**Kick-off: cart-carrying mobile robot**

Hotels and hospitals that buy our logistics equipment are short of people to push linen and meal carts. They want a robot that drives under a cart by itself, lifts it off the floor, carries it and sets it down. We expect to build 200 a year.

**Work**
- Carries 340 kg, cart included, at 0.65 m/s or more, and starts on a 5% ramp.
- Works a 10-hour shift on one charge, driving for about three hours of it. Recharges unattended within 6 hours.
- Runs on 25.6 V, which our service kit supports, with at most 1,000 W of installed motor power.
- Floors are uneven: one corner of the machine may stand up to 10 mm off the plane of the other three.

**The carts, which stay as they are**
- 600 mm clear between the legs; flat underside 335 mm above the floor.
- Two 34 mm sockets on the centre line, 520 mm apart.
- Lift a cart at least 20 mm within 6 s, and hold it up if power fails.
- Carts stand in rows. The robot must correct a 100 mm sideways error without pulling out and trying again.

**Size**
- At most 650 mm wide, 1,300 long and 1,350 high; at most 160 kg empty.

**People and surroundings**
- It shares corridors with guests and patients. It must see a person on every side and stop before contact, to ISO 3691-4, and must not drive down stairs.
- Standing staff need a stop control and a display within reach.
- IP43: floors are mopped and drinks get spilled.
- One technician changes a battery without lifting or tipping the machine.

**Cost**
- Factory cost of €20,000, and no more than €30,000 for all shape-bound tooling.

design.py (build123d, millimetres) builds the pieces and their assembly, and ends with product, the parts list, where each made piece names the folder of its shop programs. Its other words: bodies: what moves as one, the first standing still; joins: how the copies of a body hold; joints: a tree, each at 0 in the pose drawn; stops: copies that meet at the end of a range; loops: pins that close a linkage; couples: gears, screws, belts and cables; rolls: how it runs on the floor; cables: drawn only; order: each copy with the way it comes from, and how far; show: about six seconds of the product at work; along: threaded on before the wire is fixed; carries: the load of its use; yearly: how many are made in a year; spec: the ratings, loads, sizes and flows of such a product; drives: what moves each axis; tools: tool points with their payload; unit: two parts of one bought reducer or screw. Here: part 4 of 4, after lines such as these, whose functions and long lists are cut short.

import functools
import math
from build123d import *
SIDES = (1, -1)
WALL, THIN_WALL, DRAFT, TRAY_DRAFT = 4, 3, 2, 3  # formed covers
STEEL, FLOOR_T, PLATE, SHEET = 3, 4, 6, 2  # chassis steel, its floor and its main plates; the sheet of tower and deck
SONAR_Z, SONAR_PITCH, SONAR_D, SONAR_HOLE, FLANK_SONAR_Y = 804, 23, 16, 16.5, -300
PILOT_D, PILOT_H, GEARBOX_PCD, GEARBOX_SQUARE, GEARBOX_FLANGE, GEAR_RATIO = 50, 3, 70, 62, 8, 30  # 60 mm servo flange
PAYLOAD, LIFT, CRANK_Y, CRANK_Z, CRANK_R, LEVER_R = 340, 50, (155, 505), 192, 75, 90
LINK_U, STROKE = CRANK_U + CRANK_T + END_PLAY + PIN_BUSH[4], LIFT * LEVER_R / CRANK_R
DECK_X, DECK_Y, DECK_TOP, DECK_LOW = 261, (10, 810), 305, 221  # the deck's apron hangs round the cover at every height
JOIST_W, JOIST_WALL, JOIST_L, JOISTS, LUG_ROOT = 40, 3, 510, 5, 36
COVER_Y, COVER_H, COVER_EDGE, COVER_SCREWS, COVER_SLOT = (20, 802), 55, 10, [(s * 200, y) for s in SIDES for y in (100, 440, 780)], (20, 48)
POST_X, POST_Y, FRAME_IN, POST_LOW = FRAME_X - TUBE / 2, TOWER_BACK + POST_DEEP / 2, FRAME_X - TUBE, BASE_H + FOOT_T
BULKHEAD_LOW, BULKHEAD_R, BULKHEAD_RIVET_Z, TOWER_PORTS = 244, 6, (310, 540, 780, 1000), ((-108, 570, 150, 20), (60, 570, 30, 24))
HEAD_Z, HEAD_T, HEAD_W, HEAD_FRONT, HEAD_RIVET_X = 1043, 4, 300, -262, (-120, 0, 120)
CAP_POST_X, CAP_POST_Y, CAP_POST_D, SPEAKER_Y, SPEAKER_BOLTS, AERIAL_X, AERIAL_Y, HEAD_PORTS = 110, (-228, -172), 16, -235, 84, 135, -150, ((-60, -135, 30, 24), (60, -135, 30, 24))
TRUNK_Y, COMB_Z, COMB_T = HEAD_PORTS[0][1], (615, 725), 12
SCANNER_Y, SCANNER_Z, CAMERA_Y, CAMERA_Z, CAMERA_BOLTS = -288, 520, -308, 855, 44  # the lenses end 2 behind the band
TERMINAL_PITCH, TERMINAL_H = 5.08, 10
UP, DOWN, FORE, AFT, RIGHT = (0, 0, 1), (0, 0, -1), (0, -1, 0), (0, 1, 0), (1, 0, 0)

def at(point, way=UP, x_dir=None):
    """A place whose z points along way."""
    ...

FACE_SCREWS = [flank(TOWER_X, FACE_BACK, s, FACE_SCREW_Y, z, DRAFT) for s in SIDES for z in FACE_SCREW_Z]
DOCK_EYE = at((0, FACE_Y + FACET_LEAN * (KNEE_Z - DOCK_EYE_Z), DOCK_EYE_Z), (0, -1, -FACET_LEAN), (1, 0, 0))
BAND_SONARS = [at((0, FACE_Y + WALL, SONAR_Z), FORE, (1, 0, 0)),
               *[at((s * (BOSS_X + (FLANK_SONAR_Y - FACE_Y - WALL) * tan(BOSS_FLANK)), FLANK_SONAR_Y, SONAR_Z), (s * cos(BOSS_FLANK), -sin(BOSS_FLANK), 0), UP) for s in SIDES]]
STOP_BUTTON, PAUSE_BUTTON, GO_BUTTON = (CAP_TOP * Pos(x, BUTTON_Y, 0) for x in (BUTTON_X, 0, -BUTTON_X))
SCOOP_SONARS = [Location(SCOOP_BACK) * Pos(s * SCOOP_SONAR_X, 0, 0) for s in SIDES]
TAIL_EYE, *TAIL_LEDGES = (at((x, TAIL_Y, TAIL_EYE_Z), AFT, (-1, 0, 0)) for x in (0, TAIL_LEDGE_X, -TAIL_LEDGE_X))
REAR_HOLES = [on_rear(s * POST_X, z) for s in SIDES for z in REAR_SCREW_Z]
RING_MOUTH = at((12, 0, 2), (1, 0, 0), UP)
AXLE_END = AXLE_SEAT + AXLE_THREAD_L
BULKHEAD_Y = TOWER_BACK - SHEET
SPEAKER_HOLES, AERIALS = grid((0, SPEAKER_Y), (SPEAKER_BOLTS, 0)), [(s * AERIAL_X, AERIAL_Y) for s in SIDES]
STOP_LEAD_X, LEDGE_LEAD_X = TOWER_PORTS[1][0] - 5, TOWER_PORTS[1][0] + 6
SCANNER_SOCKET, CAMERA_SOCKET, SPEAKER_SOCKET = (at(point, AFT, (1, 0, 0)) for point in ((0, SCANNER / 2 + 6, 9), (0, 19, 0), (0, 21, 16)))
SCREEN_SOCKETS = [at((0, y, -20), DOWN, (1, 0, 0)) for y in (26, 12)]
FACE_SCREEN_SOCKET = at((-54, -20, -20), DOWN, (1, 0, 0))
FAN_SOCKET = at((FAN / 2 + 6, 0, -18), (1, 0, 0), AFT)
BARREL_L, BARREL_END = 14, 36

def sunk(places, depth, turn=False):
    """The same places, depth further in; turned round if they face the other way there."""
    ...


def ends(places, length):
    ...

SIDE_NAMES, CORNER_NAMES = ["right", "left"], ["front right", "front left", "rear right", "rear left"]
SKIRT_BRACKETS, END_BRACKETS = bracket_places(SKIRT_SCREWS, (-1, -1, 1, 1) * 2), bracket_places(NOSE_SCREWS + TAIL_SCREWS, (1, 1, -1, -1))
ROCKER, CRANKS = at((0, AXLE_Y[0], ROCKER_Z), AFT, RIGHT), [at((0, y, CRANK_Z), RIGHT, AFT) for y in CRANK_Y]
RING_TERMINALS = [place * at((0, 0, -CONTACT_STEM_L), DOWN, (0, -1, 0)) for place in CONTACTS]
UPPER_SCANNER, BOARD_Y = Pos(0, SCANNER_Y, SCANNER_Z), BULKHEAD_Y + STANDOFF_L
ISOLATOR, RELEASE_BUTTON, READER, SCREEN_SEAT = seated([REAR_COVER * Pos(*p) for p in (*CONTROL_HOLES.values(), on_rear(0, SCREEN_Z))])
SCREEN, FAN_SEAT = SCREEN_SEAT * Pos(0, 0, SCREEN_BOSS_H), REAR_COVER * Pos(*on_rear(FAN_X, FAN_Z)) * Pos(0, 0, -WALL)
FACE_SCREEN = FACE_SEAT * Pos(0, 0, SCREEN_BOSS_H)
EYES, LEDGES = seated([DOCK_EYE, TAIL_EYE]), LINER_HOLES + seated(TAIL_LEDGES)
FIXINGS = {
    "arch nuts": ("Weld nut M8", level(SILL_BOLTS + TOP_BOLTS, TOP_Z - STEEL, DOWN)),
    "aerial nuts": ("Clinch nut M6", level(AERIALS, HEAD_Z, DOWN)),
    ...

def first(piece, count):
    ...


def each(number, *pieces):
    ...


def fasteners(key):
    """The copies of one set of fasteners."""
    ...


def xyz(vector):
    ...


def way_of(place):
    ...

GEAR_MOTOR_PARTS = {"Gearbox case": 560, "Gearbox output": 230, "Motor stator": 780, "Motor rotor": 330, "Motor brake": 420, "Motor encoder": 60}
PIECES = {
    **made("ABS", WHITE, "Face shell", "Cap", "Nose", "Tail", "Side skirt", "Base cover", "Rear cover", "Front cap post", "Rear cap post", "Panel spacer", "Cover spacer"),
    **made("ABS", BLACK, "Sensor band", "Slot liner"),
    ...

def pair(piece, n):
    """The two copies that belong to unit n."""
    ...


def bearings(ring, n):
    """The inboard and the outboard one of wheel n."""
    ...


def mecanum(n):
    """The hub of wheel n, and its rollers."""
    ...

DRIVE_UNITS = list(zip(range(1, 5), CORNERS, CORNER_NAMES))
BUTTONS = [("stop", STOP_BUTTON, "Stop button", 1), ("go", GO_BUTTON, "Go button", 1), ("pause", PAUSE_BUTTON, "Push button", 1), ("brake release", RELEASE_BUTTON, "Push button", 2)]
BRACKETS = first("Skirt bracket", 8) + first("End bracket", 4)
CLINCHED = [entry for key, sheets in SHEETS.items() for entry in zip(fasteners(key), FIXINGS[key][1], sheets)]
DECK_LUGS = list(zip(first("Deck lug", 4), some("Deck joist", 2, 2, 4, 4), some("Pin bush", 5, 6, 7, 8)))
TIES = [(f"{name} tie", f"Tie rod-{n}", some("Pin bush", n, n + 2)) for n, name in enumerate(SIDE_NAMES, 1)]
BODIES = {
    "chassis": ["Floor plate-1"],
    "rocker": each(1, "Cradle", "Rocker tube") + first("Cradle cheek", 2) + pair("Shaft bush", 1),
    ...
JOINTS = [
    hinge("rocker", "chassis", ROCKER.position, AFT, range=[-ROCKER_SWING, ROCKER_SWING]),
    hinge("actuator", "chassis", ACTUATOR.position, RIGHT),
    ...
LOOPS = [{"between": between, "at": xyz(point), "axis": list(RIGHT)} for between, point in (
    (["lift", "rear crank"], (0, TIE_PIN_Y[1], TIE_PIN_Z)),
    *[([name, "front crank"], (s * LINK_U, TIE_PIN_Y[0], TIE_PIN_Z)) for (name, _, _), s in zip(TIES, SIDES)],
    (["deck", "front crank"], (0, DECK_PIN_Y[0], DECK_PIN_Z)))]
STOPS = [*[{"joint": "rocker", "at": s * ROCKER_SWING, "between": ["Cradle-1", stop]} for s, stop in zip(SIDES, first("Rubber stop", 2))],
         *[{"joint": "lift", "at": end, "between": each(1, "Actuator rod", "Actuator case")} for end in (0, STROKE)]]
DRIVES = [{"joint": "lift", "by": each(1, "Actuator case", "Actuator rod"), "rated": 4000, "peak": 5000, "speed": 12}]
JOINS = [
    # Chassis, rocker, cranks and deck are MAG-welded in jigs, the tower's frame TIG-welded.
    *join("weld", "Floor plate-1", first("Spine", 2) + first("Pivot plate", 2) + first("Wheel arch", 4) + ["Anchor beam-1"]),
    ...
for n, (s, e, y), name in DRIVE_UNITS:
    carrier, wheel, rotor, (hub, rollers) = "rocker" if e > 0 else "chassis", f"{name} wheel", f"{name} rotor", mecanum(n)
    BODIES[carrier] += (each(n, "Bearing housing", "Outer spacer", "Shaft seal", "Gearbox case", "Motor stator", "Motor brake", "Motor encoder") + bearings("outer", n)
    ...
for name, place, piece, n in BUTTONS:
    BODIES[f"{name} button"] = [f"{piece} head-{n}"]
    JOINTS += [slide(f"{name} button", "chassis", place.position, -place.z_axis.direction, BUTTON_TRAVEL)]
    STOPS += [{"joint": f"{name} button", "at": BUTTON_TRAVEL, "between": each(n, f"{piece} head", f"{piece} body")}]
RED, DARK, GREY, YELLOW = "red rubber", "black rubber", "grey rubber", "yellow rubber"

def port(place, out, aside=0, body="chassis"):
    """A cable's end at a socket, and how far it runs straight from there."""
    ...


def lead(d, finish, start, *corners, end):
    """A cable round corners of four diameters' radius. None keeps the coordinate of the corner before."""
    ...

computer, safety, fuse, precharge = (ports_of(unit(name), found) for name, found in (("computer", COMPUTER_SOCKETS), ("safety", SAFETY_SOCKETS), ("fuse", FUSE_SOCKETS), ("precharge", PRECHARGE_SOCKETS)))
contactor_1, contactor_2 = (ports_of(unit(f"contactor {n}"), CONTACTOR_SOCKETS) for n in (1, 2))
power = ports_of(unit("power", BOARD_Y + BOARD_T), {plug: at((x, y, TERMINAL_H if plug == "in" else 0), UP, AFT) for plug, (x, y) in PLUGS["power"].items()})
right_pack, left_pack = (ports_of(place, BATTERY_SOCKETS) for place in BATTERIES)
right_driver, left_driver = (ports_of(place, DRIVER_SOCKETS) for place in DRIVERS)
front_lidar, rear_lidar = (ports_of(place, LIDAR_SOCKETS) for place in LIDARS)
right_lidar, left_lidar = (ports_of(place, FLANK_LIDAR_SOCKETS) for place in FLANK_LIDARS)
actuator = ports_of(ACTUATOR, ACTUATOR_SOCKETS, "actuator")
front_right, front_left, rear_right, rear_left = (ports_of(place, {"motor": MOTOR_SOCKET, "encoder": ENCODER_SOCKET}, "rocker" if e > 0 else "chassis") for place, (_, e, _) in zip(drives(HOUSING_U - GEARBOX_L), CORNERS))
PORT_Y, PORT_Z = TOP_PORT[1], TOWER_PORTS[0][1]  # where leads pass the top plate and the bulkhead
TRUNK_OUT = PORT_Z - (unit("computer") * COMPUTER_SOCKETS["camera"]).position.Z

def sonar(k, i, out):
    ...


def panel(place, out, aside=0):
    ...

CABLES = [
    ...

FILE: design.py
    lead(2.1, DARK, left_pack("minus", 14, 4), (None, None, 182), (None, 316, None), (None, None, 202), (None, 255, None), (None, None, 152), (None, -35, None), (-28, None, None), (None, PORT_Y, 203), (None, None, 359), (-52, -42, None), end=power("in", 40, TERMINAL_PITCH / 2)),
    lead(4, RED, right_pack("charge", 22, 2.5), (None, 445, 68), (60, None, None), (None, 352, None), (20, None, None), (None, 707, None), (None, None, 163), end=port(RING_TERMINALS[0] * RING_MOUTH, 21)),
    lead(4, DARK, right_pack("charge", 22, -2.5), (None, 445, 63), (60, None, None), (None, 352, None), (16, None, None), (None, 716, None), (None, None, 163), end=port(RING_TERMINALS[1] * RING_MOUTH, 21)),
    lead(3.5, GREY, computer("battery", 9), (-42, PORT_Y, 357), (None, None, 183), (None, 8, None), (None, None, 79), (None, 266, None), (None, 415, 72), (-124, None, None), end=left_pack("bus in", 22)),
    lead(3.5, GREY, left_pack("bus out", 71), (None, 365, 45), (75, None, None), end=right_pack("bus in", 71)),
    lead(7, DARK, front_right("motor", 33), (115, None, None), (None, 48, None), end=right_driver("front motor", 100)),
    lead(4.5, GREY, front_right("encoder", 23), (121, None, None), (None, 48, None), end=right_driver("front encoder", 90)),
    lead(7, DARK, front_left("motor", 33), (-119, None, None), (None, 48, None), end=left_driver("front motor", 100)),
    lead(4.5, GREY, front_left("encoder", 23), (-132, None, None), (None, 34, None), end=left_driver("front encoder", 90)),
    lead(7, DARK, rear_right("motor", 33), (100, 600, None), (131, None, 134), (None, 96, None), end=right_driver("rear motor", 36)),
    lead(4.5, GREY, rear_right("encoder", 33), (132, 613, 142), (None, 127, None), end=right_driver("rear encoder", 51)),
    lead(7, DARK, rear_left("motor", 33), (-122, 606, None), (None, 577, 130), (None, 114, None), end=left_driver("rear motor", 60)),
    lead(4.5, GREY, rear_left("encoder", 35), (-134, 604, 142), (None, 96, 143), end=left_driver("rear encoder", 36)),
    lead(4, GREY, computer("drivers", 85), (-100, PORT_Y, 287), (None, None, 180), (None, 92, None), end=left_driver("bus in", 110)),
    lead(4, GREY, left_driver("bus out", 23), (-182, 97, None), (162, None, None), end=right_driver("bus in", 23)),
    lead(4, GREY, actuator("bus", 21), (38, 222, None), (None, None, 79), (None, 92, None), (95, None, 91), end=right_driver("bus out", 21)),
    lead(5, DARK, actuator("supply", 25), (33, None, None), (None, None, 84), (None, 127, None), (133, None, None), end=right_driver("lift", 35)),
    lead(3.5, YELLOW, safety("right driver", 21), (116, None, 621), (None, None, 246), (88, PORT_Y, None), (None, None, 171), (None, 6, 155), end=right_driver("enable", 85)),
    lead(3.5, YELLOW, safety("left driver", 28), (32, None, None), (None, None, 448), (0, PORT_Y, 432), (None, None, 186), (None, 2, None), (-116, None, None), (None, 70, None), end=left_driver("enable", 116)),
    lead(4.5, YELLOW, safety("front lidar", 23), (None, None, 322), (66, PORT_Y, 275), (None, None, 173), (None, -286, None), end=front_lidar("safety", 73)),
    lead(4.5, DARK, computer("front lidar", 146), (-66, PORT_Y, None), (None, None, 178), (None, -286, None), end=front_lidar("data", 78)),
    lead(4.5, YELLOW, safety("rear lidar", 30), (14, PORT_Y, None), (None, None, 190), (6, 15, None), (None, None, 78), (None, 232, None), (None, 262, 63), (None, 596, None), end=rear_lidar("safety", 34)),
    lead(4.5, DARK, computer("rear lidar", 146), (-54, PORT_Y, None), (None, None, 204), (None, 88, 88), (None, 556, None), (1, None, None), (None, 631, None), end=rear_lidar("data", 32)),
    lead(4.5, YELLOW, safety("right lidar", 154), (82, -44, 280), (None, None, 196), end=right_lidar("safety", 66)),
    lead(4.5, DARK, computer("right lidar", 29), (0, -72, 319), (56, PORT_Y, 228), (None, None, 200), (104, 77, 155), end=right_lidar("data", 66)),
    lead(4.5, YELLOW, safety("left lidar", 31), (-6, -59, 369), (None, None, 179), end=left_lidar("safety", 66)),
    lead(4.5, DARK, computer("left lidar", 24), (-87, -36, 235), (None, None, 196), (-102, 58, 155), end=left_lidar("data", 66)),
    lead(3.5, DARK, computer("tail eye", 28), (-88, PORT_Y, None), (None, None, 190), (-128, 88, None), (None, 137, 140), (None, 726, None), (0, None, None), end=panel(EYES[1], 42)),
    lead(3.5, GREY, computer("low sonars", 162), (-120, None, None), (-77, PORT_Y, None), (None, None, 190), (None, -263, None), end=sonar(4, 1, 24)),
    lead(3.5, GREY, sonar(4, 0, 22), end=sonar(3, 1, 22)),
    lead(4.5, YELLOW, safety("rear ledges", 16), (81, -18, 639), (40, PORT_Y, None), (None, None, 192), (72, 8, 157), (None, 743, None), (182, None, None), end=panel(LEDGES[2], 21, -3)),
    lead(4.5, YELLOW, panel(LEDGES[2], 23, 3), (127, None, 175), (-130, None, None), end=panel(LEDGES[3], 23)),
    lead(3.5, DARK, safety("supply", 19), (-52, None, None), end=power("safety", 14)),
    lead(3.5, DARK, safety("coil 1", 19), (160, None, 648), end=contactor_1("coil", 161)),
    lead(3.5, DARK, safety("coil 2", 19), (125, None, 634), end=contactor_2("coil", 147)),
    lead(4, GREY, safety("computer", 28), (None, None, 440), (4, None, None), end=computer("safety", 26)),
    lead(4.5, YELLOW, safety("stop", 23), (None, None, PORT_Z), (STOP_LEAD_X, -68, None), (None, TRUNK_Y, None), (None, None, 1100), end=panel(STOP_BUTTON, 60)),
    lead(4.5, YELLOW, safety("front ledges", 23), (None, None, PORT_Z), (LEDGE_LEAD_X, -63, None), (None, TRUNK_Y, None), (None, None, 620), (150, -165, None), end=panel(LEDGES[0], 42, 3)),
    lead(4.5, YELLOW, panel(LEDGES[0], 24, -3), end=panel(LEDGES[1], 24)),
    lead(3.5, GREY, panel(RELEASE_BUTTON, 30), (None, None, 835), (190, None, None), (None, -35, 735), end=safety("release", 19)),
    lead(2.5, DARK, port(FAN_SEAT * FAN_SOCKET, 15), (None, None, 845), (None, -60, None), (None, None, 670), end=power("fan", 33)),
    lead(4, DARK, power("computer", 35), (None, None, 536), (-1, None, None), end=computer("supply", 21)),
    lead(4, DARK, power("screen", 15), (-119, -53, None), (None, None, 960), (-50, None, None), (None, None, 919), end=port(SCREEN * SCREEN_SOCKETS[0], 23)),
    lead(4.5, GREY, computer("screen", 23), (None, None, 980), (45, -50, None), (None, None, 933), end=port(SCREEN * SCREEN_SOCKETS[1], 20)),
    lead(3.5, GREY, computer("cart reader", 28), (None, None, 690), (32, -65, None), (None, None, 620), end=panel(READER, 17)),
    *[lead(3, DARK, computer(f"aerial {n}", TRUNK_OUT), (None, TRUNK_Y, None), (None, None, 920), (None, y - 15, 950), end=port(at((x, y, HEAD_Z + HEAD_T - 9), DOWN), 30)) for n, (x, y) in zip((1, 2), AERIALS)],
    lead(3, DARK, computer("speaker", TRUNK_OUT), (None, TRUNK_Y, None), (None, None, 900), (HEAD_PORTS[0][0] - 7, None, 1020), (None, None, 1063), end=port(Pos(0, SPEAKER_Y, HEAD_Z + HEAD_T) * SPEAKER_SOCKET, 25)),
    lead(3.5, GREY, computer("buttons", TRUNK_OUT), (None, TRUNK_Y, None), (None, None, 900), (HEAD_PORTS[0][0] + 5, None, 1020), (None, None, 1100), end=panel(GO_BUTTON, 60, -3)),
    lead(3.5, GREY, panel(GO_BUTTON, 25, 3), end=panel(PAUSE_BUTTON, 25)),
    lead(3.5, GREY, computer("sonars", TRUNK_OUT), (None, TRUNK_Y, None), (None, None, 860), (None, -185, None), (None, -190, 792), end=sonar(2, 1, 25)),  # its loop lets the face come off
    lead(3.5, GREY, sonar(2, 0, 25), (-50, -280, SONAR_Z), end=sonar(0, 1, 28)),
    lead(3.5, GREY, sonar(0, 0, 28), (50, -280, None), end=sonar(1, 0, 25)),
    lead(4.5, DARK, computer("camera", TRUNK_OUT), (None, TRUNK_Y, None), (None, None, 690), (0, -255, 780), end=port(Pos(0, CAMERA_Y, CAMERA_Z) * CAMERA_SOCKET, 34)),
    lead(4.5, DARK, computer("scanner", TRUNK_OUT), (None, -157, None), end=port(UPPER_SCANNER * SCANNER_SOCKET, 86)),
    lead(3.5, DARK, computer("dock eye", TRUNK_OUT), (None, TRUNK_Y, None), (None, None, 370), (-10, -190, None), end=panel(EYES[0], 25)),  # and so does this
    lead(4.5, GREY, computer("face screen", TRUNK_OUT), (None, TRUNK_Y, None), (None, None, 900), (None, -287, None), end=port(FACE_SCREEN * FACE_SCREEN_SOCKET, 30)),  # and this
    lead(2.5, "green rubber", port(FACE_SCREWS[4] * at((0, 0, -WALL - SHEET - 2), DOWN), 16), end=port(at((-POST_X, BULKHEAD_Y - 2, BULKHEAD_RIVET_Z[1]), FORE), 20)),
]


# ---------------------------------------------------------------- order of assembly
def put(names, way, travel):
    return {"put": [names] if isinstance(names, str) else names, "from": xyz(way), "travel": travel}


def begin(name):
    return {"put": [name]}


def moved(name, *path):
    return {"put": [name], "path": [list(move) for move in path]}


def group(name, *steps):
    return {"group": name, "steps": list(steps)}


def along(names, places, travel):
    """Each copy goes in along its own z; those that go the same way share a step."""
    ways = {}
    for name, place in zip(names, places):
        ways.setdefault(tuple(way_of(place)), []).append(name)
    return [put(found, way, travel) for way, found in ways.items()]


def fit(*keys, travel=16):
    return [step for key in keys for step in along(fasteners(key), FIXINGS[key][1], travel)]


def clinch(sheet):
    """The first steps of a group: a sheet, and its nuts."""
    nuts, places, _ = zip(*[entry for entry in CLINCHED if entry[2] == sheet])
    return [begin(sheet), *along(nuts, places, 6)]


def put_clinched(sheet, way, travel):
    return [group(sheet.lower(), *clinch(sheet)), put(f"@{sheet.lower()}", way, travel)]


def control(names, place, nut):
    return [put(names, way_of(place), BARREL_END + 4), put(f"Panel nut-{nut}", -place.z_axis.direction, BARREL_END)]


def bushed(n, tube):
    return along(pair("Shaft bush", n), ends([tube], 0), 20)


def drive_unit(n, s, name):
    """Built on the bench, and pushed in from the side."""
    out, inward, (inboard, outboard) = (s, 0, 0), (-s, 0, 0), zip(bearings("outer", n), bearings("inner", n))
    return [group(f"{name} drive", begin(f"Bearing housing-{n}"), put(f"Shaft seal-{n}", inward, 70), put(list(outboard), inward, 62), put(each(n, "Outer spacer", "Inner spacer"), inward, 50),
                  put(list(inboard), inward, 24), put(f"Axle-{n}", inward, AXLE_END + 10), put(f"Seal sleeve-{n}", out, 52),
                  moved(f"Wheel key-{n}", (0, 0, 6), (s * 40, 0, 0)), moved(f"Gearbox key-{n}", (0, 0, 6), (-s * 30, 0, 0)), put(each(n, *GEAR_MOTOR_PARTS), inward, 32), *fit(f"{name} gearbox", travel=18)),
            put(f"@{name} drive", out, 150), *fit(f"{name} housing", travel=18)]


def wheel_on(n, s):
    hub, rollers = mecanum(n)
    return [put([hub, *rollers], (s, 0, 0), 95), put(f"Wheel washer-{n}", (s, 0, 0), 16), put(f"Wheel nut-{n}", (s, 0, 0), 12)]


def flank_scanner(n, s, name):
    """Screwed to its hood on the bench, and pushed in from the side."""
    return [group(f"{name} scanner", begin(f"Flank safety scanner-{n}"), put(f"Scanner hood-{n}", UP, 10), *fit(f"{name} lidar")), put(f"@{name} scanner", (s, 0, 0), 130)]


def crank(n, name, *fork):
    return group(f"{name} crank", begin(f"Crank tube-{n}"), *[put(part, (s, 0, 0), travel) for parts, travel in ((fork, 130), (pair("Bell crank", n), 40)) for part, s in zip(parts, SIDES)], *bushed(n + 1, CRANKS[n - 1]))


ORDER = [
    begin("Floor plate-1"), put(first("Spine", 2), UP, 20), put(first("Pivot plate", 2) + each(1, "Anchor beam", "Tail plate"), UP, 190), put(first("Anchor lug", 2), UP, 20),
    *[step for arch in first("Wheel arch", 4) for step in put_clinched(arch, UP, 190)],
    *[step for bracket, place in zip(BRACKETS, SKIRT_BRACKETS + END_BRACKETS) for step in put_clinched(bracket, way_of(place), 40)],
    put(first("Rubber stop", 2), UP, 10),
    group("rocker", begin("Cradle-1"), *[put(f"Cradle cheek-{n}", (s, 0, 0), 10) for n, s in enumerate(SIDES, 1)], put("Rocker tube-1", AFT, 150), *bushed(1, ROCKER)),
    put("@rocker", RIGHT, 400), put("Rocker shaft-1", FORE, 180), *fit("rocker washers", "rocker shaft", travel=18),
    put(each(1, "Actuator case", "Actuator rod"), UP, 140), *fit("anchor pin", "anchor nut", travel=60),
    crank(1, "front"), crank(2, "rear", *first("Drive lever", 2)),
    *[group(name, begin(tie), put(bushes, (-s, 0, 0), 12)) for (name, tie, bushes), s in zip(TIES, SIDES)],
    group("cranks", begin("@rear crank"), *[put(f"@{name}", (s, 0, 0), 20) for (name, _, _), s in zip(TIES, SIDES)], *fit("rear tie pins", travel=30), put("@front crank", UP, 60), *fit("front tie pins", travel=30)),
    put("@cranks", UP, 130), put(first("Crank shaft", 2), RIGHT, 300), *fit("crank washers", "crank shafts", travel=18), *fit("fork pin", "fork nut", travel=60),
    put(first("Motor driver", 2), UP, 20), put("Safety scanner-1", FORE, 90), put("Safety scanner-2", AFT, 90), *fit("drivers", "lidars"),
    *[step for n, (s, name) in enumerate(zip(SIDES, SIDE_NAMES), 1) for step in flank_scanner(n, s, name)], *fit("hoods"),
    group("charge contacts", begin("Contact holder-1"), put(first("Charge contact", 2), AFT, 10), put(first("Ring terminal", 2), FORE, 20), *fit("contact washers", "contacts", travel=20)),
    put("@charge contacts", AFT, 10), *fit("holder"),
    *[step for n, (s, _, _), name in DRIVE_UNITS for step in drive_unit(n, s, name)],
    *put_clinched("Top plate-1", UP, 20), *fit("top plate", travel=18), put("Top grommet-1", UP, 10), put("Deck guard-1", UP, 20), *fit("deck guard"),
    group("base cover", begin("Base cover-1"), put(first("Cover spacer", len(COVER_SCREWS)), DOWN, 60)), put("@base cover", UP, 20), *fit("cover", travel=68),
    group("deck", *clinch("Deck pan-1"), put(first("Deck joist", JOISTS), DOWN, 90), put(first("Deck lug", 4), DOWN, 20), *[put(bush, (-s, 0, 0), 12) for (_, _, bush), s in zip(DECK_LUGS, SIDES * 2)],
          put(first("Deck pad", 2) + first("Cart pin", 2), UP, 20), *fit("cart pins", travel=28)),
    put("@deck", UP, 130), *fit("front deck pins", "rear deck pins", travel=52),
    *[step for n, (s, _, _), _ in DRIVE_UNITS for step in wheel_on(n, s)],
    *[put(f"Battery-{n}", (s, 0, 0), 120) for n, s in enumerate(SIDES, 1)], *fit("batteries", travel=18),
    group("frame", begin("Tower foot-1"), put("Tower post-1", UP, 20), *[put(part, (-1, 0, 0), 20) for part in ("Bearer-1", "Tower post-2")], put("Tower foot-2", DOWN, 20), put("Head rail-1", UP, 20), *fit("rear nuts")),
    put("@frame", UP, 20), *fit("sills", travel=32),
    group("mast", begin("Sensor mast-1"), put(each(1, "Scanner bracket", "Camera bracket"), (-1, 0, 0), 60), *fit("mast brackets"),
          put("Laser scanner-1", UP, 20), put("Depth camera-1", RIGHT, 20), *fit("scanner", "camera")),
    group("bulkhead", *clinch("Bulkhead-1"), put(fasteners("standoffs") + each(1, "Tower grommet", "Lead grommet"), FORE, 10), put("@mast", FORE, 20), *fit("mast"),
          put(each(1, "Computer", "Safety controller", "Main fuse", "Precharge resistor", "Power board") + first("Contactor", 2), AFT, 20), *fit("units", "boards")),
    put("@bulkhead", FORE, 70), *fit("bulkhead"), put(first("Cable comb", 2), FORE, 45),
    group("head shelf", *clinch("Head shelf-1"), put(first("Shelf grommet", 2), UP, 10)), put("@head shelf", FORE, 20), *fit("head shelf"), put(["Speaker-1"] + first("Aerial", 2), UP, 20), *fit("speaker"),
    group("nose", begin("Nose-1"), *along(first("Nose sonar", 2), sunk(SCOOP_SONARS, 0, True), 12)), put("@nose", FORE, 120),
    group("tail", begin("Tail-1"), *control("Dock eye-2", TAIL_EYE, 5), *[step for n in (3, 4) for step in control(f"Ledge sensor-{n}", LEDGES[n - 1], 5 + n)]), put("@tail", AFT, 90),
    put("Side skirt-1", RIGHT, 40), put("Side skirt-2", (-1, 0, 0), 40), *fit("nose", "tail", "skirts"),
    group("rear cover", begin("Rear cover-1"), put(first("Panel spacer", len(REAR_HOLES)) + ["Fan-1"], FORE, 90), put("Fan guard-1", FORE, 10), *fit("fan", "fan nuts", travel=42),
          put(each(1, "Isolator body", "Isolator knob"), FORE, 30), put("Panel nut-12", AFT, 20), *control(each(2, "Push button body", "Push button head"), RELEASE_BUTTON, 10), *control("Cart reader-1", READER, 11),
          put("Screen gasket-1", AFT, 10), put("Touchscreen-1", AFT, 25), *fit("screen")),
    moved("@rear cover", (0, 15, 0), (0, 0, 110), (0, 80, 0)), *fit("rear", travel=28),
    *[group(f"cap post {k}", begin(post), put(insert, DOWN, 10)) for k, (post, insert) in enumerate(zip(first("Front cap post", 2) + first("Rear cap post", 2), fasteners("post inserts")))],
    group("cap", begin("Cap-1"), *[put(f"@cap post {k}", DOWN, 120) for k in range(4)],
          *[step for (_, place, piece, n), nut in zip(BUTTONS, (1, 3, 2)) for step in control(each(n, f"{piece} body", f"{piece} head"), place, nut)]),
    put("@cap", UP, 90), *fit("cap"),
    group("band", begin("Sensor band-1"), *along(first("Band sonar", 3), sunk(BAND_SONARS, 0, True), 12)),
    group("liner", begin("Slot liner-1"), *[step for n in (1, 2) for step in control(f"Ledge sensor-{n}", LEDGES[n - 1], 5 + n)]),
    group("face", begin("Face shell-1"), put("@band", AFT, 230), put("@liner", AFT, 230), *control("Dock eye-1", DOCK_EYE, 4),
          put("Face gasket-1", FORE, 10), put("Face screen-1", FORE, 25), *fit("face screen")),
    put("@face", FORE, 240), *fit("face"),
]

product = {
    "name": "Cart-carrying mobile robot",
    "yearly": 200,
    "pieces": PIECES,
    "bodies": BODIES,
    "joins": JOINS,
    "joints": JOINTS,
    "loops": LOOPS,
    "stops": STOPS,
    "drives": DRIVES,
    "couples": [{"follows": f"{name} rotor", "drive": f"{name} wheel", "ratio": GEAR_RATIO, "between": each(n, "Motor rotor", "Gearbox output"), "unit": True} for n, _, name in DRIVE_UNITS],
    # It goes ahead with all four wheels turning alike, sideways with the two hands against each other, and round with right against left.
    "rolls": {"along": list(FORE), "wheels": [[f"{name} wheel", *mecanum(n)[1]] for n, _, name in DRIVE_UNITS]},
    "tools": [{"on": "Deck pan-1", "at": [0, sum(DECK_Y) / 2, DECK_TOP], "payload_kg": PAYLOAD}],
    "carries": [{"on": first("Deck pad", 2), "newtons": round(9.81 * PAYLOAD)}],
    "cables": CABLES,
    "order": ORDER,
    "show": [{"move": {"roll": -500}, "seconds": 1.5}, {"move": {"lift": STROKE}, "seconds": 5}, {"move": {"roll": 700}, "seconds": 2},
             {"move": {"lift": 0}, "seconds": 5}, {"move": {"roll": 1200}, "seconds": 1}],
    "spec": {"size": [570, 1160, 1210], "grams": 130000, "volts": 25.6, "watts": 1000, "ip": 43, "run_hours": 10,
             "loads": [{"joint": "rear right wheel", "newton_metres": 35}]},
}
